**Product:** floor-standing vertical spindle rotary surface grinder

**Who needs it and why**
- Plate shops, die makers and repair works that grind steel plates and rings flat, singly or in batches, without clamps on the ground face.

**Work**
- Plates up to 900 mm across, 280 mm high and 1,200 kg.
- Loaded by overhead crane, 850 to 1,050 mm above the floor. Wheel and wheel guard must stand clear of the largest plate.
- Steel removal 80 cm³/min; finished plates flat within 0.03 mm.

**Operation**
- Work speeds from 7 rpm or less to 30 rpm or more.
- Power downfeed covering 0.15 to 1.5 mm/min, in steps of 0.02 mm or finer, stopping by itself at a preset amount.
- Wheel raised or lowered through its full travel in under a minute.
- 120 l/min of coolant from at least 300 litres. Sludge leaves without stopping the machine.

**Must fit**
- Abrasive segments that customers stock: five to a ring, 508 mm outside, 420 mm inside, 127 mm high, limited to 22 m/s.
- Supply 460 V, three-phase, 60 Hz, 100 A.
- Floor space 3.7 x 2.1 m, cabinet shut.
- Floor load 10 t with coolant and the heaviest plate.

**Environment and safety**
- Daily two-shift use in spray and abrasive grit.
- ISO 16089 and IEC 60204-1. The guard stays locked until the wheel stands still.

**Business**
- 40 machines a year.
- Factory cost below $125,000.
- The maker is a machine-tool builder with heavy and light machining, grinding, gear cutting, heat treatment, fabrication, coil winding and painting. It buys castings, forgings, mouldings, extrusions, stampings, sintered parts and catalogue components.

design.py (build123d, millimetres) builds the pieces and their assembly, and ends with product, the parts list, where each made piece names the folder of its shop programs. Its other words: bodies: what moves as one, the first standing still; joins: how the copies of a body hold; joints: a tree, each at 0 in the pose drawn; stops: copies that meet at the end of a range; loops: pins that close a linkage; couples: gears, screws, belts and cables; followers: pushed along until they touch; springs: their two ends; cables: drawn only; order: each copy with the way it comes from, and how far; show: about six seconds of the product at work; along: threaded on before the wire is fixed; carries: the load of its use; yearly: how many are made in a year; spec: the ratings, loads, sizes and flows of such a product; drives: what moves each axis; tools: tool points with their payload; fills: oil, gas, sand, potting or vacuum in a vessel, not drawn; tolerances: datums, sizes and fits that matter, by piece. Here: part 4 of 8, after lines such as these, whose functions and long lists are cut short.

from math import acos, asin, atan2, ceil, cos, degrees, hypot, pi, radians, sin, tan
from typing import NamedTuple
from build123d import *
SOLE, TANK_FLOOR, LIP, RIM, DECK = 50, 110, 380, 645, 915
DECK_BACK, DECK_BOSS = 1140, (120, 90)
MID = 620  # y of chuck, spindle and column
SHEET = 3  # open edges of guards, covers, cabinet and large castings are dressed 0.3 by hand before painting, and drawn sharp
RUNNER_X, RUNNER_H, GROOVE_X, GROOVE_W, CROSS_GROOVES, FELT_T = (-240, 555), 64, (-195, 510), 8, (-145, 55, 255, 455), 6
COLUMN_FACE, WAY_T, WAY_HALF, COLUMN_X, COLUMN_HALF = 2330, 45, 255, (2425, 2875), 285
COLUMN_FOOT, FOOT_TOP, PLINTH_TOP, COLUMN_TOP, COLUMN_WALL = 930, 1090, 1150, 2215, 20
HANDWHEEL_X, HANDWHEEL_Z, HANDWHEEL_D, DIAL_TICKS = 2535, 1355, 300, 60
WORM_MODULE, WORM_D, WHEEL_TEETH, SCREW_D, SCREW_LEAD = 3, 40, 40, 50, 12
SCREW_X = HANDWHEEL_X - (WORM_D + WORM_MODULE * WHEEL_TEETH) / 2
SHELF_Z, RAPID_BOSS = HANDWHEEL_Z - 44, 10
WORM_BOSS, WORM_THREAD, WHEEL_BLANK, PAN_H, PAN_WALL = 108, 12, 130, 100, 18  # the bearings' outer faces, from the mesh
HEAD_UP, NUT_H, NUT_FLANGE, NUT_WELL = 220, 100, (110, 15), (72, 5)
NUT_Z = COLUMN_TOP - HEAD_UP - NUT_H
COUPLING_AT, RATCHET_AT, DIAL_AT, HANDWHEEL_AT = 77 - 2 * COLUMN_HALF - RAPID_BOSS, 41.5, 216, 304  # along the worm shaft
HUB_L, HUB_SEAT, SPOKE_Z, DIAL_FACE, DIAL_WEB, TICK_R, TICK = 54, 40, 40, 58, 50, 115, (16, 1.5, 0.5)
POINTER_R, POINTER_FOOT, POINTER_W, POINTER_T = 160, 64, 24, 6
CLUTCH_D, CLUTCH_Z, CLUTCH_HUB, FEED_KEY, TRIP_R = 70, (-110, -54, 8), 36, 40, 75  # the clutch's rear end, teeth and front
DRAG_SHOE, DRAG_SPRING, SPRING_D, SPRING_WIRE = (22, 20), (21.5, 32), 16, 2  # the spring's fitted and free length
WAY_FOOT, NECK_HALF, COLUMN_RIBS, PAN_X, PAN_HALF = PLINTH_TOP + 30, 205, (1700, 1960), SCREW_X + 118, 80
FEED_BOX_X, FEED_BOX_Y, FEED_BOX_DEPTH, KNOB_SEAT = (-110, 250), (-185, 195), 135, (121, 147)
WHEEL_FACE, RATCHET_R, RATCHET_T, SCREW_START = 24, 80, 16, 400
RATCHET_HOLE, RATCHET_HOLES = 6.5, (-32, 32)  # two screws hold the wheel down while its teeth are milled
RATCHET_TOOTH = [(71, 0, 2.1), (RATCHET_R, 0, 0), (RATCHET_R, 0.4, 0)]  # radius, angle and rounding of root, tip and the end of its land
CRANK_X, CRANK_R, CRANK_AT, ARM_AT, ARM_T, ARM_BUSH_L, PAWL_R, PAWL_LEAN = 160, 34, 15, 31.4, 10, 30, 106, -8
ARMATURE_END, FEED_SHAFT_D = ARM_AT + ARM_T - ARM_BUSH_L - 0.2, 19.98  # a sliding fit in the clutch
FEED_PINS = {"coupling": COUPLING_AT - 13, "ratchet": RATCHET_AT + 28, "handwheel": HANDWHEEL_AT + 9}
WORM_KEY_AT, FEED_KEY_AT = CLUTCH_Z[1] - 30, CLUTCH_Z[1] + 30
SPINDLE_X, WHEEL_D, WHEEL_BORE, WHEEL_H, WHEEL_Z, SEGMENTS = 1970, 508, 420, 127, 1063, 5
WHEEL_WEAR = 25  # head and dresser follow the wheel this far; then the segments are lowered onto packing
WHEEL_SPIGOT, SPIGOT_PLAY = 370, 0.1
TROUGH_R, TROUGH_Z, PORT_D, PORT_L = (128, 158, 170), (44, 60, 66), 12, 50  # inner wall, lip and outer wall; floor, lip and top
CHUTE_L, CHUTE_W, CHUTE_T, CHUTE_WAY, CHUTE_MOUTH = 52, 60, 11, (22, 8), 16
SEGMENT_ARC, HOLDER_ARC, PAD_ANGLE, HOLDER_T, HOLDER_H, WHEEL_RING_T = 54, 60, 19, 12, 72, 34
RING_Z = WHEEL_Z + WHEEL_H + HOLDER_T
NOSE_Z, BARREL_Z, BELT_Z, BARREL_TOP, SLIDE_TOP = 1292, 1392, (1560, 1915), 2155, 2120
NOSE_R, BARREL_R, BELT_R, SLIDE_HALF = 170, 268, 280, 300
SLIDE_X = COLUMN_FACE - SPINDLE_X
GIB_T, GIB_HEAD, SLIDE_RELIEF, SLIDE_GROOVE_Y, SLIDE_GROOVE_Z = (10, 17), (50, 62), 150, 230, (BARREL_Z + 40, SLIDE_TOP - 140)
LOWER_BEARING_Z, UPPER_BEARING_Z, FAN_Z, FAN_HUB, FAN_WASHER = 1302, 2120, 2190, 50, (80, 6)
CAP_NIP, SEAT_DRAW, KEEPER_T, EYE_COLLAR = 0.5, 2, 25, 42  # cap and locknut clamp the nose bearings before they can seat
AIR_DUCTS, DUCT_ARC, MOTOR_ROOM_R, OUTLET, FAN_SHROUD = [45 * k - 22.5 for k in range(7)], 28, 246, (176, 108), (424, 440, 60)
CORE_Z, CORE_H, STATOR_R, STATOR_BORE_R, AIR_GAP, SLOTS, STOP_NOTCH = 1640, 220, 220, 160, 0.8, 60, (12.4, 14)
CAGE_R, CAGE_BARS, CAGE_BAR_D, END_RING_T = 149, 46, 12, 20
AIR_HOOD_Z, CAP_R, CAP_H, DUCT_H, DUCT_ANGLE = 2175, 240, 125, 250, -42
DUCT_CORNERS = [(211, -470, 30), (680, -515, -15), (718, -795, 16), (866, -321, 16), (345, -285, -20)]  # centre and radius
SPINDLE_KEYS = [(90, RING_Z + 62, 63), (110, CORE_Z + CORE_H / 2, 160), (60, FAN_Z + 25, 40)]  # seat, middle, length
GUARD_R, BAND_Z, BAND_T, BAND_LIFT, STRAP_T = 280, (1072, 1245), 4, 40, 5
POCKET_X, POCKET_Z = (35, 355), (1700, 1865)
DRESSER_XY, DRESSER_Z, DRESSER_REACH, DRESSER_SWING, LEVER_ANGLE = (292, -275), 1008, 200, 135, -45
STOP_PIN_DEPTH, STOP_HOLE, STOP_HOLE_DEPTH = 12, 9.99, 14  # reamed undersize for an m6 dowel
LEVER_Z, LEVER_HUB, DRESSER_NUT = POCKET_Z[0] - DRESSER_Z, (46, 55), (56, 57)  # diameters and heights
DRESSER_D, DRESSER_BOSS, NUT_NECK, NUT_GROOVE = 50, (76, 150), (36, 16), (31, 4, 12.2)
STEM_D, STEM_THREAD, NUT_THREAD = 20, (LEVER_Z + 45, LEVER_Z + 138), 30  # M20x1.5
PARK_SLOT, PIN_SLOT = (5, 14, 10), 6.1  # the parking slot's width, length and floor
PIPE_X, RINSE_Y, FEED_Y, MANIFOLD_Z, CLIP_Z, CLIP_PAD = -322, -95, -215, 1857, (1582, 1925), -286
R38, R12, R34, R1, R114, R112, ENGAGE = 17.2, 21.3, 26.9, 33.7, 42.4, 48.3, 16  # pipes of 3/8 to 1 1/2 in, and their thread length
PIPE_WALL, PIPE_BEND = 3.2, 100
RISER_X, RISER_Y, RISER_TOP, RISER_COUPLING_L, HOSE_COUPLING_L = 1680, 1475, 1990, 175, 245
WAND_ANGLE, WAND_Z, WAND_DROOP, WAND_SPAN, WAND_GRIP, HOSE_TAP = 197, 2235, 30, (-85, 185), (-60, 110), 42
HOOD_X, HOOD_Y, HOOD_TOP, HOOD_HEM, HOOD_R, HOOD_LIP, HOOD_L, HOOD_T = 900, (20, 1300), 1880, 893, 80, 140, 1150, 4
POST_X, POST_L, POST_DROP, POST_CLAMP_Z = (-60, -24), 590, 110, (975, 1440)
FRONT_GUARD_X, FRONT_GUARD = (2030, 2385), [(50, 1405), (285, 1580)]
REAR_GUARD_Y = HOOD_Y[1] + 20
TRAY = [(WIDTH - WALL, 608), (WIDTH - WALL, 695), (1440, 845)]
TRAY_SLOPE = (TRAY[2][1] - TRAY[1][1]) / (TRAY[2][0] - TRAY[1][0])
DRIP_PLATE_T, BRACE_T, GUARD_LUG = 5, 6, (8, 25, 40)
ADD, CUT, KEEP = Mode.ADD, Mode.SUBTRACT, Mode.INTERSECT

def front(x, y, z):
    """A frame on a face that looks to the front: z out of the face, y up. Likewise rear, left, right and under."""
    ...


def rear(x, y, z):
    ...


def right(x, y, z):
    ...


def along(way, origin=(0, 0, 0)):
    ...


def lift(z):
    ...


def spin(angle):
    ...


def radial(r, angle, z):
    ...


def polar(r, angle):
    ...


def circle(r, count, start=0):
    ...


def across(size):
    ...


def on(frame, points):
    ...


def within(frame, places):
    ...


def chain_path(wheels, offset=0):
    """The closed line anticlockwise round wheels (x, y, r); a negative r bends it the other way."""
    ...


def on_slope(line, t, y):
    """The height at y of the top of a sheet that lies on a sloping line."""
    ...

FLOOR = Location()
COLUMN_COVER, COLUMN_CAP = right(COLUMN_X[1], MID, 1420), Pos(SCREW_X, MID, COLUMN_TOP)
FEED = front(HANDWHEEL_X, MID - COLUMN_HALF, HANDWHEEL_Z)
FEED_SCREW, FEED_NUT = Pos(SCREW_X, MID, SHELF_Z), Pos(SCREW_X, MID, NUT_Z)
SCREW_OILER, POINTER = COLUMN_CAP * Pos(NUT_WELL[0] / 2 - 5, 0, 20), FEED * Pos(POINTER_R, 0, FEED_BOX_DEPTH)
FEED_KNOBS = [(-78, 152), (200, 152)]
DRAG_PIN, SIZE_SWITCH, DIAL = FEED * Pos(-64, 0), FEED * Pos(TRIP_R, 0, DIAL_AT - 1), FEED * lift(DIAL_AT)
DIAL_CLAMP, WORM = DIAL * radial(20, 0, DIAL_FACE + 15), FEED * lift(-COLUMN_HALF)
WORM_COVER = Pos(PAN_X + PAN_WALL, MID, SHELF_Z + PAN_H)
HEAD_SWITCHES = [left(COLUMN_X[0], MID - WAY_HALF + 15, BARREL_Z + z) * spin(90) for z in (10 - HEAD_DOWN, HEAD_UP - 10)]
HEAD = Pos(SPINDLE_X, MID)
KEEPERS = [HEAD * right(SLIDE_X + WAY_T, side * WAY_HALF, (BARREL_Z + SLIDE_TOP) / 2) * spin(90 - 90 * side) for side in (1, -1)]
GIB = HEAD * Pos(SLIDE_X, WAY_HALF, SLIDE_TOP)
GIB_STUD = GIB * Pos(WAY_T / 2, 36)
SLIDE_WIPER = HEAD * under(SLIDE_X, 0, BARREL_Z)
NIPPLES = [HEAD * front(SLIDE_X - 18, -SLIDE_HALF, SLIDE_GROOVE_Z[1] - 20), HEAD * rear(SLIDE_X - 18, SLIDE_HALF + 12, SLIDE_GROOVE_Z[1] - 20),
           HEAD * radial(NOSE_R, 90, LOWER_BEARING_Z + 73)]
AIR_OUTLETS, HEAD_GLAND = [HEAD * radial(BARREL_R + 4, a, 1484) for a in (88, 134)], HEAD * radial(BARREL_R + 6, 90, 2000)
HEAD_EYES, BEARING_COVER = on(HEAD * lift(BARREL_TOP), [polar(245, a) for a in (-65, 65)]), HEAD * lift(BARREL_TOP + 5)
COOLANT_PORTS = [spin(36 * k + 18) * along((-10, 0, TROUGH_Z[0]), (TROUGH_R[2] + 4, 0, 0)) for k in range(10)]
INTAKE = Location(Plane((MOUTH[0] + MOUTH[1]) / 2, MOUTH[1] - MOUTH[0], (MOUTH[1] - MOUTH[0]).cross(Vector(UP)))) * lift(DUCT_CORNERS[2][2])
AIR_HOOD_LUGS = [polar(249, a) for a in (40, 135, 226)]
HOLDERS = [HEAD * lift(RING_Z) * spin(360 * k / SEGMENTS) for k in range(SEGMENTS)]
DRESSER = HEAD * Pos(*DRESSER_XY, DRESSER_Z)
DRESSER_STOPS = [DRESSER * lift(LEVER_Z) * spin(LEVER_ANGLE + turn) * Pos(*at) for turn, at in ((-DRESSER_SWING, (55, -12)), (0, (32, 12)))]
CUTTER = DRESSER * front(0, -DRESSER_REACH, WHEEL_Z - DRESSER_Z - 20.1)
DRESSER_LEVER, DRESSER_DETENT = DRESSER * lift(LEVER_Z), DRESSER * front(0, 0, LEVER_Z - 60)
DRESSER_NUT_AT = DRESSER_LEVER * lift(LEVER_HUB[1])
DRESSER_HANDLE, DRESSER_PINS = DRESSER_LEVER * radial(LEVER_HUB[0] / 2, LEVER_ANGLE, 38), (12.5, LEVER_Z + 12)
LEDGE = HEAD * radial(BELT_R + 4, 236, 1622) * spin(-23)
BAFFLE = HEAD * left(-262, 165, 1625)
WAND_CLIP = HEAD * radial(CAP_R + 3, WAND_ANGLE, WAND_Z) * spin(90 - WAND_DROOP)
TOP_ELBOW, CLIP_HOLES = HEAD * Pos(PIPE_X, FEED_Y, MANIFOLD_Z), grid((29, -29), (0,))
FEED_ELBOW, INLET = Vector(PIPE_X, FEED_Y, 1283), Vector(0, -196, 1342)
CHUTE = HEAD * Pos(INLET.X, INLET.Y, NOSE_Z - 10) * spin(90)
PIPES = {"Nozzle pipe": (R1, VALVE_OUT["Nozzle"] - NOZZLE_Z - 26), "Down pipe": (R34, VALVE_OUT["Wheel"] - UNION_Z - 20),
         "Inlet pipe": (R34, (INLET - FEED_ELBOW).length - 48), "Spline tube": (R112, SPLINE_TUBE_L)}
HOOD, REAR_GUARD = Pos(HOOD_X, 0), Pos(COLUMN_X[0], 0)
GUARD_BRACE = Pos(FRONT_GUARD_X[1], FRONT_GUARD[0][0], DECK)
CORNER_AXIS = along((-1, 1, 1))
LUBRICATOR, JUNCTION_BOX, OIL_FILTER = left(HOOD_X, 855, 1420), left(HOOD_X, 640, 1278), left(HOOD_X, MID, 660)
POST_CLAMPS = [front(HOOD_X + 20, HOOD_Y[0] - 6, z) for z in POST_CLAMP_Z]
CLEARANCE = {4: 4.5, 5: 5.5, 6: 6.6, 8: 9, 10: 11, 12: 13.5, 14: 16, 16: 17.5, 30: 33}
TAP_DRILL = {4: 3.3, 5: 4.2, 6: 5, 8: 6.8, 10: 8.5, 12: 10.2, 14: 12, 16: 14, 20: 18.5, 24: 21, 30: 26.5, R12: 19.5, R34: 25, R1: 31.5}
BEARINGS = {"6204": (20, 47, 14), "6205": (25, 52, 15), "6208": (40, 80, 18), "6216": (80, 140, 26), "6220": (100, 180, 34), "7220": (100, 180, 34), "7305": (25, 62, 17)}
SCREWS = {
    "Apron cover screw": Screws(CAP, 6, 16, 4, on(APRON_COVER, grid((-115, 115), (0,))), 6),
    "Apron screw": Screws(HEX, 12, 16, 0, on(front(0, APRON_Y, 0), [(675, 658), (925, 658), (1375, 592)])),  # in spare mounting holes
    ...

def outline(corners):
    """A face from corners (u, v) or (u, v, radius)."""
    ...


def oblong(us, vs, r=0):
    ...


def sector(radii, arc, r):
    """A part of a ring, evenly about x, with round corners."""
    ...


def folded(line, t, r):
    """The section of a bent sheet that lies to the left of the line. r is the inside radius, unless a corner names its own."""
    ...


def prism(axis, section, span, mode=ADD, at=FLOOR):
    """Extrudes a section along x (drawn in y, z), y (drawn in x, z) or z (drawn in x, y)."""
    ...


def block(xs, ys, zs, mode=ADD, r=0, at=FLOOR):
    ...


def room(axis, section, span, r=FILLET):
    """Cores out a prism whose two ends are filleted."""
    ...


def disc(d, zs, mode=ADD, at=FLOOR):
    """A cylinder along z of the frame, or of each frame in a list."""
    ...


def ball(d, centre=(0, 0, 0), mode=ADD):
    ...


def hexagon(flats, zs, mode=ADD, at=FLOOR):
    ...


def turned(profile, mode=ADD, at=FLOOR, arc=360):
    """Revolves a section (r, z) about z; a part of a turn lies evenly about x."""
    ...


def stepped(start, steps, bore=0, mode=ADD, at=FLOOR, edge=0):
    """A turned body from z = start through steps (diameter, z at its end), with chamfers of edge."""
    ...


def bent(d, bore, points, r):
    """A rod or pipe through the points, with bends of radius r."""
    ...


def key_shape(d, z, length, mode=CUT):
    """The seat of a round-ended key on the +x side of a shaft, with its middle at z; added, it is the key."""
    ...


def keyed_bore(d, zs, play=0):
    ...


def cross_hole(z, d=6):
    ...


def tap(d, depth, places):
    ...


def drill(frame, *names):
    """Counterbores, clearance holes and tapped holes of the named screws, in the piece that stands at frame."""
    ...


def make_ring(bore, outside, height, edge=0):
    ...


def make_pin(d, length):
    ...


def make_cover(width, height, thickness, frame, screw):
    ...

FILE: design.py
def make_worm_cover():  # keeps the grease in the worm's pan
    screw = SCREW_X - PAN_X - PAN_WALL
    with BuildPart() as p:
        prism("y", folded([(screw - 76, 0), (0, 0), (0, -30)], 2, 2), across(2 * PAN_HALF + PAN_WALL), at=lift(2))
        block((screw - 120, screw + SCREW_D / 2 + 2), across(SCREW_D + 4), (0, 4), CUT, SCREW_D / 2 + 2)
        drill(WORM_COVER, "Worm cover screw")
    return p.part


def make_column_cap():
    with BuildPart() as p:
        block((-80, 90), across(210), (0, 20), r=12)
        disc(36, (0, 20), CUT)
        tap(8, 20, within(COLUMN_CAP, [SCREW_OILER]))
        drill(COLUMN_CAP, "Column cap screw")
    return p.part


def make_feed_screw():
    top = COLUMN_TOP - SHELF_Z
    with BuildPart() as p:
        stepped(-54, [(40, -40.1), (39.95, 0), (40.03, 69), (SCREW_D, SCREW_START - 20), (37, SCREW_START), (SCREW_D, top - 2), (29.95, top + 18)], edge=1)
        key_shape(40, HANDWHEEL_Z - SHELF_Z, 40)
    return p.part


def make_feed_nut():  # ISO 2904 Tr 50 x 12
    with BuildPart() as p:
        stepped(-NUT_FLANGE[1], [(NUT_FLANGE[0], 0), (80.04, NUT_H)], SCREW_D, edge=1)
        disc(NUT_WELL[0], (NUT_H - NUT_WELL[1], NUT_H), CUT)  # catches the oil that drips from the column's cap
        drill(FEED_NUT, "Feed nut screw")
    return p.part


def worm_wheel_blank():
    throat = WORM_D / 2 - WORM_MODULE
    with BuildPart() as p:
        stepped(-25, [(68, -WHEEL_FACE / 2), (WHEEL_BLANK, WHEEL_FACE / 2), (68, 25)], 40)
        Torus(HANDWHEEL_X - SCREW_X, throat, mode=CUT)
    return p.part


FLANK_PLAY, CROWN_R = (0.1, 0.08, 0.32), 32  # play at root, pitch circle and tip


def make_worm_wheel():
    """Throated: each gap is an involute one that follows the worm's thread, on a larger radius than the worm's, which crowns the teeth."""
    pitch, slope = WORM_MODULE * WHEEL_TEETH / 2, tan(radians(20))
    flanks = []
    for side in (-1, 1):
        rolls = {r: acos(pitch * cos(radians(20)) / r) for r in (pitch - 1.2 * WORM_MODULE, pitch, pitch + 1.6 * WORM_MODULE)}
        flanks.append([polar(r, side * degrees(pi / 2 / WHEEL_TEETH + play / pitch - slope + radians(20) + tan(roll) - roll))
                       for (r, roll), play in zip(rolls.items(), FLANK_PLAY)])
    section = Face(Wire([*(Edge.make_three_point_arc(*flank) for flank in flanks), *(Edge.make_line(flanks[0][k], flanks[1][k]) for k in (0, -1))]))
    worm, lead = rear(pitch + CROWN_R, 0, 0), 2 * pi * CROWN_R * WORM_MODULE / WORM_D
    back = worm * spin(-45) * lift(-lead / 8)
    gap = Solid.sweep(section.moved(back * worm.inverse()), Wire([Edge.make_helix(lead, lead / 4, CROWN_R)]).moved(back), is_frenet=True)
    with BuildPart() as p:
        add(worm_wheel_blank())
        add([gap.moved(spin(360 * (k + 0.5) / WHEEL_TEETH)) for k in range(WHEEL_TEETH)], mode=CUT)
        keyed_bore(40, across(50))
    return p.part


def worm_blank():
    """Two angular-contact bearings stand back to back on either side of the thread; the rear locknut sets their play."""
    thread, seat, nut = 2 * pi * WORM_MODULE, WORM_BOSS - BEARINGS["7305"][2], WORM_BOSS + WORM_THREAD
    with BuildPart() as p:
        stepped(COUPLING_AT - 25 + COLUMN_HALF, [(20, -nut), (25, SEAT_DRAW - seat), (31, -thread), (WORM_D + 2 * WORM_MODULE, thread), (31, seat), (25, nut),
                                                 (20, CLUTCH_Z[1] - 6 + COLUMN_HALF)], at=spin(90), edge=0.5)
    return p.part


def make_worm():  # one start, right hand
    lead, r, slope = pi * WORM_MODULE, WORM_D / 2, tan(radians(20))
    root, out = r - 1.25 * WORM_MODULE, r + WORM_MODULE + 1
    gap = outline([(x, side * (lead / 4 + (x - r) * slope)) for x, side in ((root, -1), (out, -1), (out, 1), (root, 1))])
    groove = Solid.sweep(gap.moved(front(0, 0, 0)), Wire([Edge.make_helix(lead, lead, r)]), is_frenet=True)
    with BuildPart() as p:
        add(worm_blank())
        for k in range(-3, 4):
            add(groove.moved(lift(lead * (k - 0.5))), mode=CUT)
        cross_hole(FEED_PINS["coupling"] + COLUMN_HALF)
        key_shape(20, WORM_KEY_AT + COLUMN_HALF, FEED_KEY)
    return p.part


def make_feed_shaft():
    """It carries ratchet, dial and handwheel, and turns the worm through the clutch, into which its keyed end slides; its collar takes the drag spring's thrust."""
    end, wall = HANDWHEEL_AT + HUB_L - 0.5, DIAL_AT - 21
    with BuildPart() as p:
        stepped(CLUTCH_Z[1] + 6, [(FEED_SHAFT_D, wall - 8), (25, wall), (19.96, HANDWHEEL_AT + HUB_SEAT), (11.95, end)], edge=0.5)
        tap(6, 14, [lift(end)])
        key_shape(20, FEED_KEY_AT, FEED_KEY)
        cross_hole(FEED_PINS["ratchet"])
        cross_hole(FEED_PINS["handwheel"])
    return p.part


def make_feed_clutch():  # its coil holds the teeth of rotor and armature together, except in rapid travel
    with BuildPart() as p:
        stepped(CLUTCH_Z[0], [(CLUTCH_D - 0.05, 0), (100, CLUTCH_Z[2])], CLUTCH_HUB + 0.1)
        drill(FEED, "Clutch screw")
    return p.part


def make_clutch_hub(span, key_play=0):
    with BuildPart() as p:
        disc(CLUTCH_HUB, span)
        keyed_bore(20, span, key_play)
    return p.part


def make_size_switch():  # M12x1
    with BuildPart() as p:
        disc(12, (-26, DIAL_WEB - 6))
        hexagon(17, (0, 4))
    return p.part


def make_thumb_screw():  # DIN 653 M6x16
    with BuildPart() as p:
        stepped(-10, [(6, 6), (24, 11)], edge=0.6)
    return p.part


def make_drag_shoe():  # rubs on the ratchet's back, so that it stops where the pawl leaves it
    with BuildPart() as p:
        stepped(-DRAG_SPRING[0] - COLUMN_WALL - 2, [(9.9, 0), DRAG_SHOE], edge=0.5)
    return p.part


def make_drag_spring():
    return make_ring(SPRING_D - 2 * SPRING_WIRE, SPRING_D, DRAG_SPRING[0])


def make_rapid_coupling():
    with BuildPart() as p:
        stepped(0, [(40, 70)], 20, edge=0.5)
        keyed_bore(24, (26, 70))
        cross_hole(COUPLING_AT - FEED_PINS["coupling"])
    return p.part


def feed_box_casting():
    depth, wall = FEED_BOX_DEPTH, FEED_BOX_DEPTH - KNOB_SEAT[0]
    with BuildPart() as p:
        block(FEED_BOX_X, FEED_BOX_Y, (0, depth), r=40)
        fillet(p.edges().group_by(Axis.Z)[-1], 10)
        disc(250, (depth - 40, DIAL_AT - 1))
        disc(56, (depth - 12, KNOB_SEAT[1]), at=on(FLOOR, FEED_KNOBS))
        room("z", oblong(*((a + wall, b - wall) for a, b in (FEED_BOX_X, FEED_BOX_Y)), 28), (-10, depth - wall), 5)
        turned([(0, 0), (90, 0), (90, depth - wall), (110, depth + 10), (110, DIAL_AT - 21, 8), (0, DIAL_AT - 21)], CUT)
        disc(34, (0, depth - 12), at=within(FEED, SCREWS["Feed box screw"].places))
    return p.part


def make_feed_box():
    with BuildPart() as p:
        add(feed_box_casting())
        disc(26, (0, DIAL_AT), CUT)
        disc(30, (KNOB_SEAT[0] - 5, KNOB_SEAT[1]), CUT, on(FLOOR, FEED_KNOBS))
        disc(12, (-21, 0), CUT, within(FEED, [SIZE_SWITCH]))
        drill(FEED, "Feed box screw", "Pointer screw")
    return p.part


RATCHET_TEETH = [(*polar(r, 360 * k / DIAL_TICKS + angle), corner) for k in range(DIAL_TICKS) for r, angle, corner in RATCHET_TOOTH]
DIAL_HOLLOW = [(24, -4), (26, DIAL_WEB, 5), (124, DIAL_WEB, 5), (134, -4)]


def make_ratchet_wheel():  # one tooth is one tick of the dial
    with BuildPart() as p:
        prism("z", RATCHET_TEETH, (0, RATCHET_T))
        disc(40, (0, 40))
        disc(20, (0, 40), CUT)
        disc(RATCHET_HOLE, (0, RATCHET_T), CUT, [Pos(x, 0) for x in RATCHET_HOLES])
        cross_hole(FEED_PINS["ratchet"] - RATCHET_AT)
    return p.part


def make_feed_dial():
    """It is set to the stock to be ground off and clamped by its thumb screw; at zero the screw in its back trips the size switch."""
    bore, end = 10, HANDWHEEL_AT - DIAL_AT - 0.3
    with BuildPart() as p:
        turned([(bore, 0), (140, 0), (140, 16), (130, DIAL_FACE, 4), (20, DIAL_FACE), (20, end), (bore, end)])
        turned(DIAL_HOLLOW, CUT)
        with BuildSketch(Plane.XY.offset(DIAL_FACE)):
            with PolarLocations(TICK_R, DIAL_TICKS):
                SlotOverall(*TICK[:2])
        extrude(amount=-TICK[2], mode=CUT)
        disc(6, (-12, 0), CUT, within(DIAL, [DIAL_CLAMP]))
        drill(DIAL, "Trip screw")
    return p.part


def make_head_switch():  # behind the way, where the keeper's end passes it
    with BuildPart() as p:
        block(across(26), across(26), (0, 22), r=2)
        block(across(26), (-35, 0), (0, 4), r=2)
        drill(HEAD_SWITCHES[0], "Head switch screw")
    return p.part


def make_dial_pointer():
    tip, height = TICK_R + TICK[0] / 2 - POINTER_R, DIAL_AT + DIAL_FACE + 1 - FEED_BOX_DEPTH
    side = [(tip, 0.5), (tip + 14, POINTER_W / 2), (POINTER_FOOT, POINTER_W / 2, 3)]
    with BuildPart() as p:
        prism("y", folded([(tip, height), (0, height), (0, 0), (POINTER_FOOT, 0)], POINTER_T, POINTER_T), across(POINTER_W))
        prism("z", [(u, -v, *r) for u, v, *r in side] + side[::-1], (0, height + POINTER_T), KEEP)
        drill(POINTER, "Pointer screw")
    return p.part


def handwheel_casting():
    rim = HANDWHEEL_D / 2 - 12
    with BuildPart() as p:
        turned([(0, 0), (19.5, 0), (20, 18, 3), (35, 18, 4), (36, SPOKE_Z), (35.5, HUB_L, 8), (0, HUB_L)])
        for angle in (-50, 70, 190):
            turned([(0, 20), (13, 20), (13, 32), (10.2, 38, 12), (8, rim), (0, rim)], at=radial(0, angle, SPOKE_Z) * spin(-90))
        revolve(Face(Wire.make_circle(12)).moved(front(rim, 0, SPOKE_Z) * spin(180)), Axis.Z)
    return p.part


def make_handwheel():
    with BuildPart() as p:
        add(handwheel_casting())
        stepped(0, [(20, HUB_SEAT), (12, HUB_L)], mode=CUT)
        cross_hole(FEED_PINS["handwheel"] - HANDWHEEL_AT)
    return p.part


def make_feed_knob():
    with BuildPart() as p:
        turned([(0, -24), (5, -24), (5, 0), (18, 0), (18, 12), (30, 12), (30, 40, 8), (0, 40)])
    return p.part


def make_knob_cartridge():  # M30x1.5
    with BuildPart() as p:
        stepped(-70, [(27, -26), (30, 0)])
        disc(10.1, (-24, 0), CUT)
    return p.part


def make_feed_motor():
    with BuildPart() as p:
        stepped(-170, [(72, -60), (80, 0), (115, 8)])
        disc(15.1, (-40, 8), CUT)
        disc(5.5, (0, 8), CUT, on(FLOOR, circle(50, 4, 45)))
    return p.part


def make_feed_motor_shaft():
    with BuildPart() as p:
        disc(15, (-40 - CRANK_AT, 15))
        disc(6, across(20), CUT, rear(0, 0, 7.5))
    return p.part


def make_feed_crank():
    with BuildPart() as p:
        prism("z", Face(chain_path([(0, 0, 20), (CRANK_R, 0, 12)])), (0, 15))
        disc(15, (0, 15), CUT)
        disc(10, (0, 15), CUT, Pos(CRANK_R, 0))
        disc(6, across(50), CUT, rear(0, 0, 7.5))
    return p.part


CRANK_SLOT = oblong((CRANK_X - CRANK_R - 7, CRANK_X + CRANK_R + 7), across(10.1), 5.05)


def make_pawl_arm():
    lobe = spin(PAWL_LEAN) * Pos(0, PAWL_R)
    with BuildPart() as p:
        for end in ((CRANK_X + CRANK_R, 0, 18), (lobe.position.X, lobe.position.Y, 14)):
            prism("z", Face(chain_path([(0, 0, 24), end])), (0, ARM_T))
        prism("z", CRANK_SLOT, (0, ARM_T), CUT)
        disc(26, (0, ARM_T), CUT)
        disc(10, (0, ARM_T), CUT, lobe)
    return p.part


def make_pawl():  # takes three teeth a stroke; where the motor parks, the lifter pin holds it clear of them
    with BuildPart() as p:
        prism("z", [(-40, -32), (-18, -12, 8), (34, -12, 3), (34, -4, 3), (22, 12, 6), (-48, 12, 10)], (0.1, 15.9))
        disc(12.1, (0, 16), CUT)
    return p.part


# ---------------------------------------------------------------- head
AIR_DUCT = sector((STATOR_R - 25, MOTOR_ROOM_R + 1), DUCT_ARC, 8)


def head_casting():
    local, slide, back = HEAD.inverse(), (BARREL_Z, SLIDE_TOP), SLIDE_X + WAY_T
    with BuildPart(mode=Mode.PRIVATE) as hollows:
        block((175, SLIDE_X - 35), across(446), (BARREL_Z, SLIDE_TOP - 22), r=15)
        block((150, SLIDE_X - 35), (0, SLIDE_HALF - 24), (BELT_Z[0] + 24, BELT_Z[1] - 24), r=15)
        block((110, DRESSER_XY[0] - 35), (24 - SLIDE_HALF, 0), (BELT_Z[0] + 24, POCKET_Z[0]), r=15)
        disc(2 * BARREL_R, slide, CUT)
        prism("y", oblong((POCKET_X[0], SLIDE_X), (POCKET_Z[0] - 20, POCKET_Z[1] + 20), 25), (-SLIDE_HALF, -150), CUT)
        block((0, SLIDE_X), across(22), (BARREL_Z + 60, SLIDE_TOP), CUT)  # rib behind the nut's lug
        prism("y", oblong(POCKET_X, POCKET_Z, 25), (-SLIDE_HALF, -170))
        disc(2 * STATOR_R + 60, slide, CUT)
    with BuildPart() as p:
        # the belt round the stator runs out tangentially to the slide's width
        flank = [(130, SLIDE_HALF - 120, 120), (SLIDE_X - 15, SLIDE_HALF - 15, 15)]
        prism("z", Face(chain_path([(0, 0, BELT_R), *[(x, -y, r) for x, y, r in flank], *flank[::-1]])), BELT_Z)
        fillet(p.edges().group_by(Axis.Z)[0] + p.edges().group_by(Axis.Z)[-1], 10)
        turned([(0, NOSE_Z), (NOSE_R, NOSE_Z), (NOSE_R, BARREL_Z, 10), (BARREL_R, BARREL_Z, 12), (BARREL_R, BARREL_TOP, 5), (0, BARREL_TOP)])
        block((0, SLIDE_X), across(490), slide)
        prism("y", [(0, BELT_Z[1] - 20), (SLIDE_X - 50, BELT_Z[1] - 20), (SLIDE_X - 50, 2050, 30), (120, 2050, 80), (40, SLIDE_TOP), (0, SLIDE_TOP)], across(2 * BARREL_R))
        # slide, cheeks and the lug for the feed nut
        block((SLIDE_X - 35, SLIDE_X), (-SLIDE_HALF, SLIDE_HALF + 12), slide)
        block((SLIDE_X, back), (-SLIDE_HALF, -WAY_HALF), slide)
        prism("x", [(WAY_HALF + GIB_T[0], BARREL_Z), (SLIDE_HALF + 12, BARREL_Z), (SLIDE_HALF + 12, SLIDE_TOP), (WAY_HALF + GIB_T[1], SLIDE_TOP)], (SLIDE_X, back))
        block((SLIDE_X - 4, SLIDE_X), across(2 * SLIDE_RELIEF), slide, CUT)
        nut = SCREW_X - SPINDLE_X
        prism("z", [(SLIDE_X - 4, -55), (nut + 55, -55, 55), (nut + 55, 55, 55), (SLIDE_X - 4, 55)], (NUT_Z, NUT_Z + NUT_H))
        disc(80, (NUT_Z, NUT_Z + NUT_H), CUT, Pos(nut, 0))
        block((SLIDE_X + 8, nut - 62), across(56), (NUT_Z, NUT_Z + NUT_H), CUT, 14)
        # pads and bosses
        for z in CLIP_Z:
            block((CLIP_PAD, -250), across(84), (z - 14, z + 14))
        block(across(110), (-30, 2), (-35, 0), r=6, at=local * LEDGE)
        block(across(32), (-25, 245), (-70, 0), r=6, at=local * BAFFLE)
        prism("y", oblong((225, 295), (1890, 2020), 20), (-286, -240))
        turned([(0, -30), (62, -30), (62, 14, 8), (40, 14, 5), (40, 2), (0, 2)], at=radial(BARREL_R, 184, 2045))
        for x in (215, 295):
            disc(52, (SLIDE_TOP - 10, SLIDE_TOP + 48), at=Pos(x, -214))
        for at in within(HEAD, AIR_OUTLETS):
            block(across(OUTLET[0] + 44), across(OUTLET[1] + 36), (-40, 0), r=12, at=at)
        disc(DRESSER_BOSS[0], (BARREL_Z, BELT_Z[0] + 15), at=Pos(*DRESSER_XY))
        disc(64, (-20, 0), at=local * HEAD_GLAND)
        # bearing seat, grease room, motor room, air ducts behind the stator, air outlets
        stepped(NOSE_Z, [(180, LOWER_BEARING_Z + 68), (164, LOWER_BEARING_Z + 80), (150, BARREL_Z + 35)], mode=CUT)
        turned([(0, BARREL_Z + 35), (245, BARREL_Z + 35, 15), (245, CORE_Z - 90, 15), (STATOR_R - 10, CORE_Z - 60), (STATOR_R - 10, CORE_Z), (STATOR_R, CORE_Z),
                (STATOR_R, CORE_Z + CORE_H), (226, CORE_Z + CORE_H + 25), (MOTOR_ROOM_R, CORE_Z + CORE_H + 45, 15), (MOTOR_ROOM_R, BARREL_TOP - 70, 15), (222, BARREL_TOP - 50),
                (222, BARREL_TOP), (0, BARREL_TOP)], CUT)
        for angle in AIR_DUCTS:
            prism("z", AIR_DUCT, (CORE_Z - 95, CORE_Z + CORE_H + 50), CUT, spin(angle))
        for at in within(HEAD, AIR_OUTLETS):
            block(*map(across, OUTLET), (-55, 0), CUT, 12, at)
        add(hollows.part, mode=CUT)
    return p.part


HEAD_SCREWS = ("Feed nut screw", "Keeper screw", "Slide wiper screw", "Bearing cap screw", "Wheel hood screw", "End shield screw", "Ledge screw", "Baffle screw",
               "Clip screw", "Screen screw", "Stator stop screw")
SLIDE_GROOVES = [oblong((y - GROOVE_W / 2, y + GROOVE_W / 2), SLIDE_GROOVE_Z, GROOVE_W / 2) for y in (-SLIDE_GROOVE_Y, SLIDE_GROOVE_Y)]
GREASE_WAYS = [*zip(NIPPLES, (SLIDE_HALF + 6 - SLIDE_GROOVE_Y, SLIDE_HALF + 18 - SLIDE_GROOVE_Y, NOSE_R - 81)),  # mouth and depth
               *((HEAD * right(SLIDE_X - 2, y, SLIDE_GROOVE_Z[1] - 20), 16) for y in (-SLIDE_GROOVE_Y, SLIDE_GROOVE_Y))]


def make_head():
    with BuildPart() as p:
        add(head_casting())
        for groove in SLIDE_GROOVES:
            prism("x", groove, (SLIDE_X - 2, SLIDE_X), CUT)
        for at, depth in GREASE_WAYS:
            disc(TAP_DRILL[8], (-depth, 0), CUT, HEAD.inverse() * at)
        tap(8, 10, within(HEAD, NIPPLES))
        for at in within(HEAD, HEAD_EYES):
            stepped(-40, [(17.5, -35), (20, 0)], mode=CUT, at=at)  # for DIN 580 M20 eye bolts
        tap(10, 23, within(HEAD, [GIB_STUD]))
        disc(40, (-32, 0), CUT, HEAD.inverse() * HEAD_GLAND)
        stepped(BARREL_Z, [(DRESSER_D, BARREL_Z + DRESSER_BOSS[1]), (25, POCKET_Z[0])], mode=CUT, at=Pos(*DRESSER_XY))
        disc(12, (0, 30), CUT, HEAD.inverse() * DRESSER_DETENT)
        disc(STOP_HOLE, (-STOP_HOLE_DEPTH, 5), CUT, within(HEAD, DRESSER_STOPS))
        drill(HEAD, *HEAD_SCREWS)
    return p.part


def slide_wiper(thickness, clear):
    with BuildPart() as p:
        block((-30, -clear), across(2 * WAY_HALF), (0, thickness))
        drill(SLIDE_WIPER, "Slide wiper screw")
    return p.part


def make_slide_wiper():
    return slide_wiper(FELT_T, -0.5)


def make_slide_retainer():
    return slide_wiper(2, 2)


def make_outlet_screen():
    with BuildPart() as p:
        add(make_cover(OUTLET[0] + 40, OUTLET[1] + 28, 2, AIR_OUTLETS[0], "Screen screw"))
        with BuildSketch():
            with GridLocations(12.5, 0, 14, 1):
                SlotOverall(OUTLET[1], 10, rotation=90)
        extrude(amount=2, mode=CUT)
    return p.part


def make_keeper():
    with BuildPart() as p:
        block((-45, 48), across(SLIDE_TOP - BARREL_Z), (0, KEEPER_T))
        drill(KEEPERS[0], "Keeper screw")
    return p.part


def make_gib():  # its head is locked between two nuts on a stud; 40 of draw close 0.38 of play
    neck = GIB_T[1] + GIB_HEAD[0] * (GIB_T[1] - GIB_T[0]) / (SLIDE_TOP - BARREL_Z)
    with BuildPart() as p:
        prism("x", [(0, BARREL_Z - SLIDE_TOP), (GIB_T[0], BARREL_Z - SLIDE_TOP), (neck, GIB_HEAD[0], 10.5), (48, GIB_HEAD[0]), (48, GIB_HEAD[1]), (0, GIB_HEAD[1])], (0.5, WAY_T - 0.5))
        disc(CLEARANCE[10], GIB_HEAD, CUT, within(GIB, [GIB_STUD]))
    return p.part


def make_spindle():
    steps = [(85, RING_Z + 23 + SEAT_DRAW), (90, LOWER_BEARING_Z + SEAT_DRAW), (100.02, LOWER_BEARING_Z + 68), (120, CORE_Z), (110.04, CORE_Z + CORE_H - 4), (101, CORE_Z + CORE_H),
             (105, CORE_Z + CORE_H + 20), (95, UPPER_BEARING_Z), (80, FAN_Z), (60.03, FAN_Z + FAN_HUB - 1)]
    with BuildPart() as p:
        stepped(3, [(d, z - RING_Z) for d, z in steps], edge=1)
        for d, z, length in SPINDLE_KEYS:
            key_shape(d, z - RING_Z, length)
        drill(HEAD * lift(RING_Z), "Fan screw")
    return p.part


def make_stator():
    with BuildPart() as p:
        with BuildSketch():
            Circle((2 * STATOR_R + 0.09) / 2)
            Circle(STATOR_BORE_R, mode=CUT)
            with PolarLocations(STATOR_BORE_R + 19, SLOTS):
                Rectangle(32, 9, mode=CUT)
            with PolarLocations(STATOR_BORE_R, SLOTS):
                Rectangle(8, 3, mode=CUT)
            with Locations((0, STATOR_R)):
                Rectangle(*STOP_NOTCH, mode=CUT)
        extrude(amount=CORE_H)
    return p.part


def make_stator_winding():
    with BuildPart() as p:
        with Locations(lift(CORE_H / 2)), PolarLocations(STATOR_BORE_R + 19, SLOTS):
            Box(31.6, 8.6, CORE_H + 20)
        for z in (-55, CORE_H + 8):
            turned(oblong((STATOR_BORE_R + 2, STATOR_BORE_R + 45), (z, z + 47)))
    return p.part


def make_rotor():
    with BuildPart() as p:
        disc(2 * (STATOR_BORE_R - AIR_GAP), (0, CORE_H))
        disc(50, (0, CORE_H), CUT, on(FLOOR, circle(98, 6, 30)))
        disc(CAGE_BAR_D + 0.2, (0, CORE_H), CUT, on(FLOOR, circle(CAGE_R, CAGE_BARS)))
        keyed_bore(110, (0, CORE_H))
    return p.part


def make_cage_bar():
    return make_pin(CAGE_BAR_D, CORE_H + 2 * END_RING_T)


def make_cage_ring():
    with BuildPart() as p:
        stepped(0, [(2 * CAGE_R + 19, END_RING_T)], 2 * CAGE_R - 42)
        disc(CAGE_BAR_D + 0.1, (0, END_RING_T), CUT, on(FLOOR, circle(CAGE_R, CAGE_BARS)))
    return p.part


def make_bearing_cap():
    with BuildPart() as p:
        stepped(-15, [(250, -CAP_NIP), (179.95, LOWER_BEARING_Z - NOSE_Z)], edge=1)
        stepped(-15, [(150, -3), (127, 5), (164, LOWER_BEARING_Z - NOSE_Z)], mode=CUT)
        drill(HEAD * lift(NOSE_Z), "Bearing cap screw")
    return p.part


SHIELD_SEAT = [(124, UPPER_BEARING_Z - BARREL_TOP - 6), (140, 5)]


def shield_spokes():
    with Locations(lift(-6)), PolarLocations(145, 6):
        Box(125, 24, 18)


def make_end_shield():
    with BuildPart() as p:
        stepped(-15, [(443.95, 0), (524, AIR_HOOD_Z - BARREL_TOP)], 400)
        disc(184, (-52, 5))
        shield_spokes()
        stepped(-52, SHIELD_SEAT, mode=CUT)
        disc(EYE_COLLAR, (0, AIR_HOOD_Z - BARREL_TOP), CUT, within(HEAD * lift(BARREL_TOP), HEAD_EYES))  # the eye bolts seat on the head
        drill(HEAD * lift(BARREL_TOP), "End shield screw", "Air hood screw", "Bearing cover screw")
    return p.part


def make_bearing_cover():  # the top bearing floats under it on its spring
    with BuildPart() as p:
        stepped(-13.5, [(139.9, 0), (184, 8)], edge=1)
        stepped(-13.5, [(124, 3), (81, 8)], mode=CUT)
        drill(BEARING_COVER, "Bearing cover screw")
    return p.part


def make_fan():
    with BuildPart() as p:
        disc(110, (0, FAN_HUB))
        with Locations(lift(FAN_HUB / 2)), PolarLocations(124, 6):
            Box(162, 64, 7, rotation=(30, 0, 0))
        keyed_bore(60, (0, FAN_HUB))
    return p.part


def make_fan_washer():
    return make_ring(CLEARANCE[16], *FAN_WASHER)


def air_hood_body(inset):
    """The cap on the motor and the duct that leads past the column's front to the intake."""
    roof = [(-300, 0), (1200, 0), (1200, DUCT_H - inset), (520, DUCT_H - inset, 200), (60, CAP_H - inset, 200), (-300, CAP_H - inset)]
    with BuildPart(mode=Mode.PRIVATE) as p:
        prism("z", Face(chain_path([(0, 0, CAP_R), *DUCT_CORNERS], -inset)), (inset, DUCT_H + 10))
        prism("y", roof, across(1400), KEEP, spin(DUCT_ANGLE))
        upright, crosswise = p.edges().filter_by(Axis.Z), p.edges().filter_by(Axis((0, 0, 0), polar(1, DUCT_ANGLE + 90)))
        fillet(p.edges() - upright - crosswise, 12 - inset)
    return p.part


def air_hood_casting():
    with BuildPart() as p:
        add(air_hood_body(0))
        disc(36, (0, CAP_H + 2), at=on(FLOOR, AIR_HOOD_LUGS))
        block((658, 678), (-506, -494), (14, DUCT_H - 14), r=5)
        block(across(82), across(30), (-9, 0), r=6, at=(HEAD * lift(AIR_HOOD_Z)).inverse() * WAND_CLIP)
        add(air_hood_body(8), mode=CUT)
        disc(FAN_SHROUD[1], (4, FAN_SHROUD[2]))
        disc(FAN_SHROUD[0], (0, FAN_SHROUD[2]), CUT)
        block(across(370), across(190), (-9, 0), CUT, 15, INTAKE)  # intake
    return p.part


def make_air_hood():
    with BuildPart() as p:
        add(air_hood_casting())
        drill(HEAD * lift(AIR_HOOD_Z), "Air hood screw", "Filter screw", "Wand screw")
    return p.part


def make_air_filter():
    with BuildPart() as p:
        block(across(420), across(216), (0, 4), r=8)
        block(across(366), across(186), (-20, 0), r=15)
        with Locations(lift(4)), GridLocations(88, 86, 4, 2):
            Box(80, 78, 10, mode=CUT)
        drill(HEAD * lift(AIR_HOOD_Z) * INTAKE, "Filter screw")
    return p.part


def make_face_plate():  # the coolant is flung under the trough's lip, and down through ports that lean outward
    (inner, lip, outer), (floor, ledge, top) = TROUGH_R, TROUGH_Z
    t, hub, spigot = WHEEL_RING_T, LOWER_BEARING_Z - RING_Z, (WHEEL_SPIGOT - SPIGOT_PLAY) / 2
    with BuildPart() as p:
        turned([(0, 23), (66, 23), (66, 0), (spigot, 0), (spigot, t), (240, t), (240, top), (62.5, top), (62.5, hub), (0, hub)])
        turned([(inner, floor), (outer, floor), (outer, ledge), (lip, ledge), (lip, top), (inner, top)], CUT)
        keyed_bore(90, (0, hub))
        disc(PORT_D, (-4, PORT_L), CUT, COOLANT_PORTS)
        drill(HEAD * lift(RING_Z), "Wheel ring screw")
    return p.part


def make_wheel_ring():
    with BuildPart() as p:
        stepped(0, [(WHEEL_D + 22, WHEEL_RING_T)], WHEEL_SPIGOT)
        drill(HEAD * lift(RING_Z), "Wheel ring screw", "Holder screw")
    return p.part


HOLDER_POCKET = ((WHEEL_BORE / 2 - 6, WHEEL_D / 2), SEGMENT_ARC, 9)
HOLDER_WINDOW = [(-60, -HOLDER_H - 23, 11), (-32, -HOLDER_T - 2, 15), (32, -HOLDER_T - 2, 15), (60, -HOLDER_H - 23, 11)]


def make_segment_holder():
    with BuildPart() as p:
        turned(oblong((WHEEL_BORE / 2 - 20, WHEEL_D / 2 + 11), (-HOLDER_H, 0)), arc=HOLDER_ARC)
        prism("z", sector(*HOLDER_POCKET), (-HOLDER_H, -HOLDER_T), CUT)
        prism("x", HOLDER_WINDOW, (0, WHEEL_D), CUT)
        drill(HOLDERS[0], "Holder screw", "Segment screw")
    return p.part


def make_segment():
    with BuildPart() as p:
        prism("z", sector((WHEEL_BORE / 2, WHEEL_D / 2), SEGMENT_ARC, 10), (-HOLDER_T - WHEEL_H, -HOLDER_T))
    return p.part


def make_segment_pad():
    with BuildPart() as p:
        block(across(24), across(28), (-6, 0))
        disc(WHEEL_BORE, across(28), KEEP, front(0, 0, WHEEL_BORE / 2 - 6))
    return p.part

def make_wheel_hood():
    with BuildPart() as p:
        turned([(128, 0), (GUARD_R, 0, 8), (GUARD_R, -102), (GUARD_R - 8, -102), (GUARD_R - 8, -10), (128, -10)])
        disc(R34, (-10, 0), CUT, Pos(INLET.X, INLET.Y))
        drill(HEAD * lift(NOSE_Z), "Wheel hood screw", "Band screw", "Chute screw")
    return p.part


CHUTE_CHANNEL = oblong((-CHUTE_WAY[0] / 2, CHUTE_L + CHUTE_WAY[0] / 2), across(CHUTE_WAY[0]), CHUTE_WAY[0] / 2)


def make_coolant_chute():  # under the hood, from the inlet to the face plate's trough
    with BuildPart() as p:
        block((-16, CHUTE_L + 15), across(CHUTE_W), (-CHUTE_T, 0), r=8)
        prism("z", CHUTE_CHANNEL, (-CHUTE_WAY[1], 0), CUT)
        disc(CHUTE_MOUTH, (-CHUTE_T, 0), CUT, Pos(CHUTE_L, 0))
        drill(CHUTE, "Chute screw")
    return p.part


def make_wheel_band():
    height, local = BAND_Z[1] - BAND_Z[0], (HEAD * lift(BAND_Z[0])).inverse()
    with BuildPart() as p:
        turned(oblong((GUARD_R, GUARD_R + BAND_T), (0, height)), at=spin(180), arc=359.6)
        turned(oblong((GUARD_R - 20, GUARD_R + 10), (0, 72)), CUT, spin(243), 15)
        for at in SCREWS["Band screw"].places:
            block(across(9), (-BAND_LIFT - 4.5, 4.5), (-2, BAND_T + 2), CUT, 4.5, local * at)  # it is raised as the wheel wears
    return p.part


def make_band_strap():
    with BuildPart() as p:
        turned(oblong((GUARD_R + BAND_T, GUARD_R + BAND_T + STRAP_T), (0, 90)), arc=42)
    return p.part


def make_drip_ledge():
    with BuildPart() as p:
        prism("x", folded([(-42, 0), (10, 0), (10, 34)], SHEET, 4), across(220))
        drill(LEDGE, "Ledge screw")
    return p.part


def make_head_baffle():
    with BuildPart() as p:
        block((-275, 16), across(550), (0, SHEET), r=8)
        drill(BAFFLE, "Baffle screw")
    return p.part


def slot_span(middle, length):
    return middle - length / 2 - WHEEL_WEAR, middle + length / 2


PIN_SPAN, PARK_SPAN = slot_span(DRESSER_PINS[1], PIN_SLOT), slot_span(DRESSER_DETENT.position.Z - DRESSER_Z, PARK_SLOT[1])


def make_dresser_shaft():
    """It hangs from its nut, which feeds the cutter up to the wheel; the lever's pin swings it by a slot."""
    with BuildPart() as p:
        stepped(0, [(32.04, 25), (DRESSER_D - 0.04, BARREL_Z + DRESSER_BOSS[1] - DRESSER_Z - WHEEL_WEAR - 2), (24.96, LEVER_Z + LEVER_HUB[1] - WHEEL_WEAR - 1),
                    (STEM_D, STEM_THREAD[1])], edge=1)
        cross_hole(DRESSER_PINS[0])
        prism("x", oblong(across(PIN_SLOT), PIN_SPAN, PIN_SLOT / 2), across(26), CUT)
        prism("y", oblong(across(PARK_SLOT[0]), PARK_SPAN, PARK_SLOT[0] / 2), (-13, -PARK_SLOT[2]), CUT)  # the plunger parks it here
    return p.part


def make_dresser_arm():
    with BuildPart() as p:
        prism("z", [(-20, 12.2 - DRESSER_REACH), (20, 12.2 - DRESSER_REACH), (28, 28, 26), (-28, 28, 26)], (0, 47))
        block(across(60), (30 - DRESSER_REACH, 30), (25, 47), CUT)
        disc(32, (0, 25), CUT)
        disc(10, (-34, 0), CUT, DRESSER.inverse() * CUTTER)
        cross_hole(DRESSER_PINS[0])
    return p.part


def make_dresser_lever():  # a set screw in the nut runs in the groove of its neck
    (neck, height), (root, low, high), top = NUT_NECK, NUT_GROOVE, LEVER_HUB[1]
    with BuildPart() as p:
        stepped(0, [LEVER_HUB, (neck, top + low), (root, top + high), (neck, top + height)], 25, edge=0.3)
        disc(10, (-14, 0), CUT, within(DRESSER_LEVER, [DRESSER_HANDLE]))
        cross_hole(DRESSER_PINS[1] - LEVER_Z)
    return p.part


def make_dresser_nut():
    (d, height), bore = DRESSER_NUT, STEM_D / 2
    with BuildPart() as p:
        turned([(bore, 0), (d / 2, 0, 1), (d / 2, height, 8), (bore, height)])
        stepped(0, [(NUT_NECK[0] + 0.1, NUT_NECK[1] + 0.5), (STEM_D + 1, height - NUT_THREAD)], mode=CUT)
        disc(8, (-8, 5), CUT, within(DRESSER_NUT_AT, SCREWS["Nut screw"].places))
    return p.part


def make_dresser_handle():
    with BuildPart() as p:
        stepped(-10, [(10, 0), (14, 65)])
        ball(28, (0, 0, 65))
    return p.part


def make_star_cutter():
    with BuildPart() as p:
        prism("z", [polar(15 if k % 2 else 20, 15 * k) for k in range(24)], across(24))
        disc(12.1, across(24), CUT)
    return p.part


def make_shoulder_screw(shoulder):  # ISO 7379, 12 f9 with M10
    with BuildPart() as p:
        stepped(-16, [(10, 0), (11.96, shoulder), (18, shoulder + 8)])
        hexagon(6, (shoulder + 3, shoulder + 8), CUT)
    return p.part


def make_hose_coupling():
    with BuildPart() as p:
        stepped(0, [(R1, 86), (52, 106), (66, 186), (54, 204), (62, 216), (52, HOSE_COUPLING_L)])
        hexagon(58, (86, 104))
        disc(25, (0, HOSE_COUPLING_L), CUT)
    return p.part


def make_pipe_clip():
    pipe = front(0, 0, CLIP_PAD - PIPE_X)
    with BuildPart() as p:
        block(across(74), across(22), (0, 35), r=4)
        disc(44, across(22), at=pipe)
        disc(R1, across(22), CUT, pipe)
        disc(CLEARANCE[6], (0, 35), CUT, on(FLOOR, CLIP_HOLES))
    return p.part


def make_wand():
    """Nozzle, tube, shut-off and hose tail of the wand with which the chuck is washed down."""
    (tip, tail), (first, last) = WAND_SPAN, WAND_GRIP
    with BuildPart() as p:
        stepped(tip, [(14, tip + 12), (26, first), (20, last), (32, tail - 30), (22, tail - 14), (12, tail)], 6, edge=1)
    return p.part


def make_wand_grip():
    with BuildPart() as p:
        stepped(WAND_GRIP[0], [(R1, WAND_GRIP[1])], 20, edge=2)
    return p.part


def make_pipe(name):
    d, length = PIPES[name]
    return make_ring(d - 2 * PIPE_WALL, d, length)


def make_nozzle_pipe():
    return make_pipe("Nozzle pipe")


def make_down_pipe():
    return make_pipe("Down pipe")


def make_inlet_pipe():
    return make_pipe("Inlet pipe")


RINSE_PATH, RINSE_WALL = [(0, 0, 0), (0, 0, -150), (0, -78, -440), (0, -78, -630)], 2.3


def make_rinse_pipe():
    with BuildPart() as p:
        bent(R38, R38 - 2 * RINSE_WALL, RINSE_PATH, PIPE_BEND)
    return p.part


# ---------------------------------------------------------------- hood, guards and door
HOOD_SHAPE = [(HOOD_Y[0], HOOD_TOP), (HOOD_Y[0], HOOD_HEM), (MID - 355, 717), (MID - 320, 580), (MID + 320, 580), (MID + 355, 717), (HOOD_Y[1], HOOD_HEM), (HOOD_Y[1], HOOD_TOP)]


def make_hood_end():
    with BuildPart() as p:
        prism("y", folded([(HOOD_LIP, HOOD_TOP), (0, HOOD_TOP), (0, 0)], HOOD_T, HOOD_R - HOOD_T), (HOOD_Y[0], HOOD_Y[1] - HOOD_R))
        prism("x", HOOD_SHAPE, (0, HOOD_LIP), KEEP)
        disc(30, (-HOOD_T, 0), CUT, HOOD.inverse() * OIL_FILTER * Pos(0, 6))  # way of the oil lines
        drill(HOOD, "Hood screw", "Lubricator screw", "Junction box screw", "Oil filter screw", "Blanking screw", "Cord clip screw")
    return p.part


def make_hood_back():
    corner = HOOD_Y[1] - HOOD_R
    with BuildPart() as p:
        prism("x", folded([(HOOD_Y[1], HOOD_HEM), (HOOD_Y[1], HOOD_TOP), (HOOD_Y[1] - HOOD_LIP, HOOD_TOP)], HOOD_T, HOOD_R - HOOD_T), (HOOD_R, HOOD_L))
        block((0, HOOD_LIP), (0, corner), (HOOD_HEM, HOOD_TOP), CUT)
        turned(oblong((HOOD_R - HOOD_T, HOOD_R), (HOOD_HEM, HOOD_TOP - HOOD_R)), at=Pos(HOOD_R, corner) * spin(135), arc=90)
    return p.part


def make_hood_corner():
    with BuildPart() as p:
        Sphere(HOOD_R, rotation=(0, 90, 0))
        Sphere(HOOD_R - HOOD_T, rotation=(0, 90, 0), mode=CUT)
        block((-HOOD_R - 1, 0), (0, HOOD_R + 1), (0, HOOD_R + 1), KEEP, at=CORNER_AXIS.inverse())
    return p.part


def make_hood_rib():
    with BuildPart() as p:
        prism("y", [(0, HOOD_HEM), (0, HOOD_TOP, HOOD_R), (HOOD_LIP, HOOD_TOP), (HOOD_LIP, HOOD_TOP - 20), (40, HOOD_TOP - 30, 55), (40, HOOD_HEM)], (HOOD_Y[0] - 6, HOOD_Y[0]))
        drill(HOOD, "Post clamp screw", "Flap screw")
    return p.part


def make_hood_flap():
    with BuildPart() as p:
        prism("y", [(10, 860), (120, 860, 10), (62, 1300), (42, 1600), (10, 1600)], (HOOD_Y[0], HOOD_Y[0] + 4))
        drill(HOOD, "Flap screw")
    return p.part


def make_post_clamp():
    with BuildPart() as p:
        prism("y", [(14, 0), (14, 44, 4), (-82, 44, 20), (-82, 0, 20)], across(28))
        disc(R34 + 0.1, across(28), CUT, [front(x, 0, 22) for x in POST_X])
        drill(POST_CLAMPS[0], "Post clamp screw")
    return p.part


def make_hood_post():
    return make_ring(R34 - 2 * PIPE_WALL, R34, POST_L)


def make_post_plug():
    with BuildPart() as p:
        stepped(-14, [(R34 - 2 * PIPE_WALL + 0.4, 0), (R34, 3)], edge=1)
    return p.part


def make_rear_guard():
    bottom = round(on_slope(TRAY[1:], SHEET, REAR_GUARD_Y + SHEET)) + 2
    with BuildPart() as p:
        prism("z", folded([(0, MID + 230), (0, REAR_GUARD_Y + SHEET), (-925, REAR_GUARD_Y + SHEET)], SHEET, 6), (bottom, HOOD_TOP))
        block((-SHEET, 0), (MID, DECK_BACK + 20), (bottom, PLINTH_TOP + 10), CUT)
        drill(REAR_GUARD, "Rear guard screw")
    return p.part


def make_guard_lug():  # two on the tray hold the rear guard's free end between them
    t, width, height = GUARD_LUG
    with BuildPart() as p:
        prism("x", [(0, 0), (width, width * TRAY_SLOPE), (width, height, 6), (0, height, 6)], (0, t))
    return p.part


def make_guard_brace():  # behind the front guard
    height = FRONT_GUARD[0][1] - DECK - 10
    with BuildPart() as p:
        prism("y", folded([(-44, 0), (0, 0), (0, height)], BRACE_T, BRACE_T), (0, 90))
        prism("x", [(0, 0), (90, 0), (90, 40), (25, height, 6), (0, height)], (-44, 0), KEEP)
        drill(GUARD_BRACE, "Brace screw")
    return p.part


def make_front_guard():
    (y0, z0), (y1, z1) = FRONT_GUARD
    with BuildPart() as p:
        prism("x", folded([(0, DECK), (FRONT_GUARD[0][0], DECK), *FRONT_GUARD], SHEET, 4), (0, FRONT_GUARD_X[1] - FRONT_GUARD_X[0]))
        disc(14, across(20), CUT, along((0, z0 - z1, y1 - y0), (110, (y0 + y1) / 2, (z0 + z1) / 2)))
        drill(Pos(FRONT_GUARD_X[0], 0), "Front guard screw")
    return p.part


def make_guard_cheek():
    (y0, z0), (y1, z1) = FRONT_GUARD
    with BuildPart() as p:
        prism("x", [(y0, z0 - 45), (y0, z0, 4), (y1, z1), (y1, z1 - 45), (y0 + 30, z0 - 45)], (0, SHEET))
    return p.part
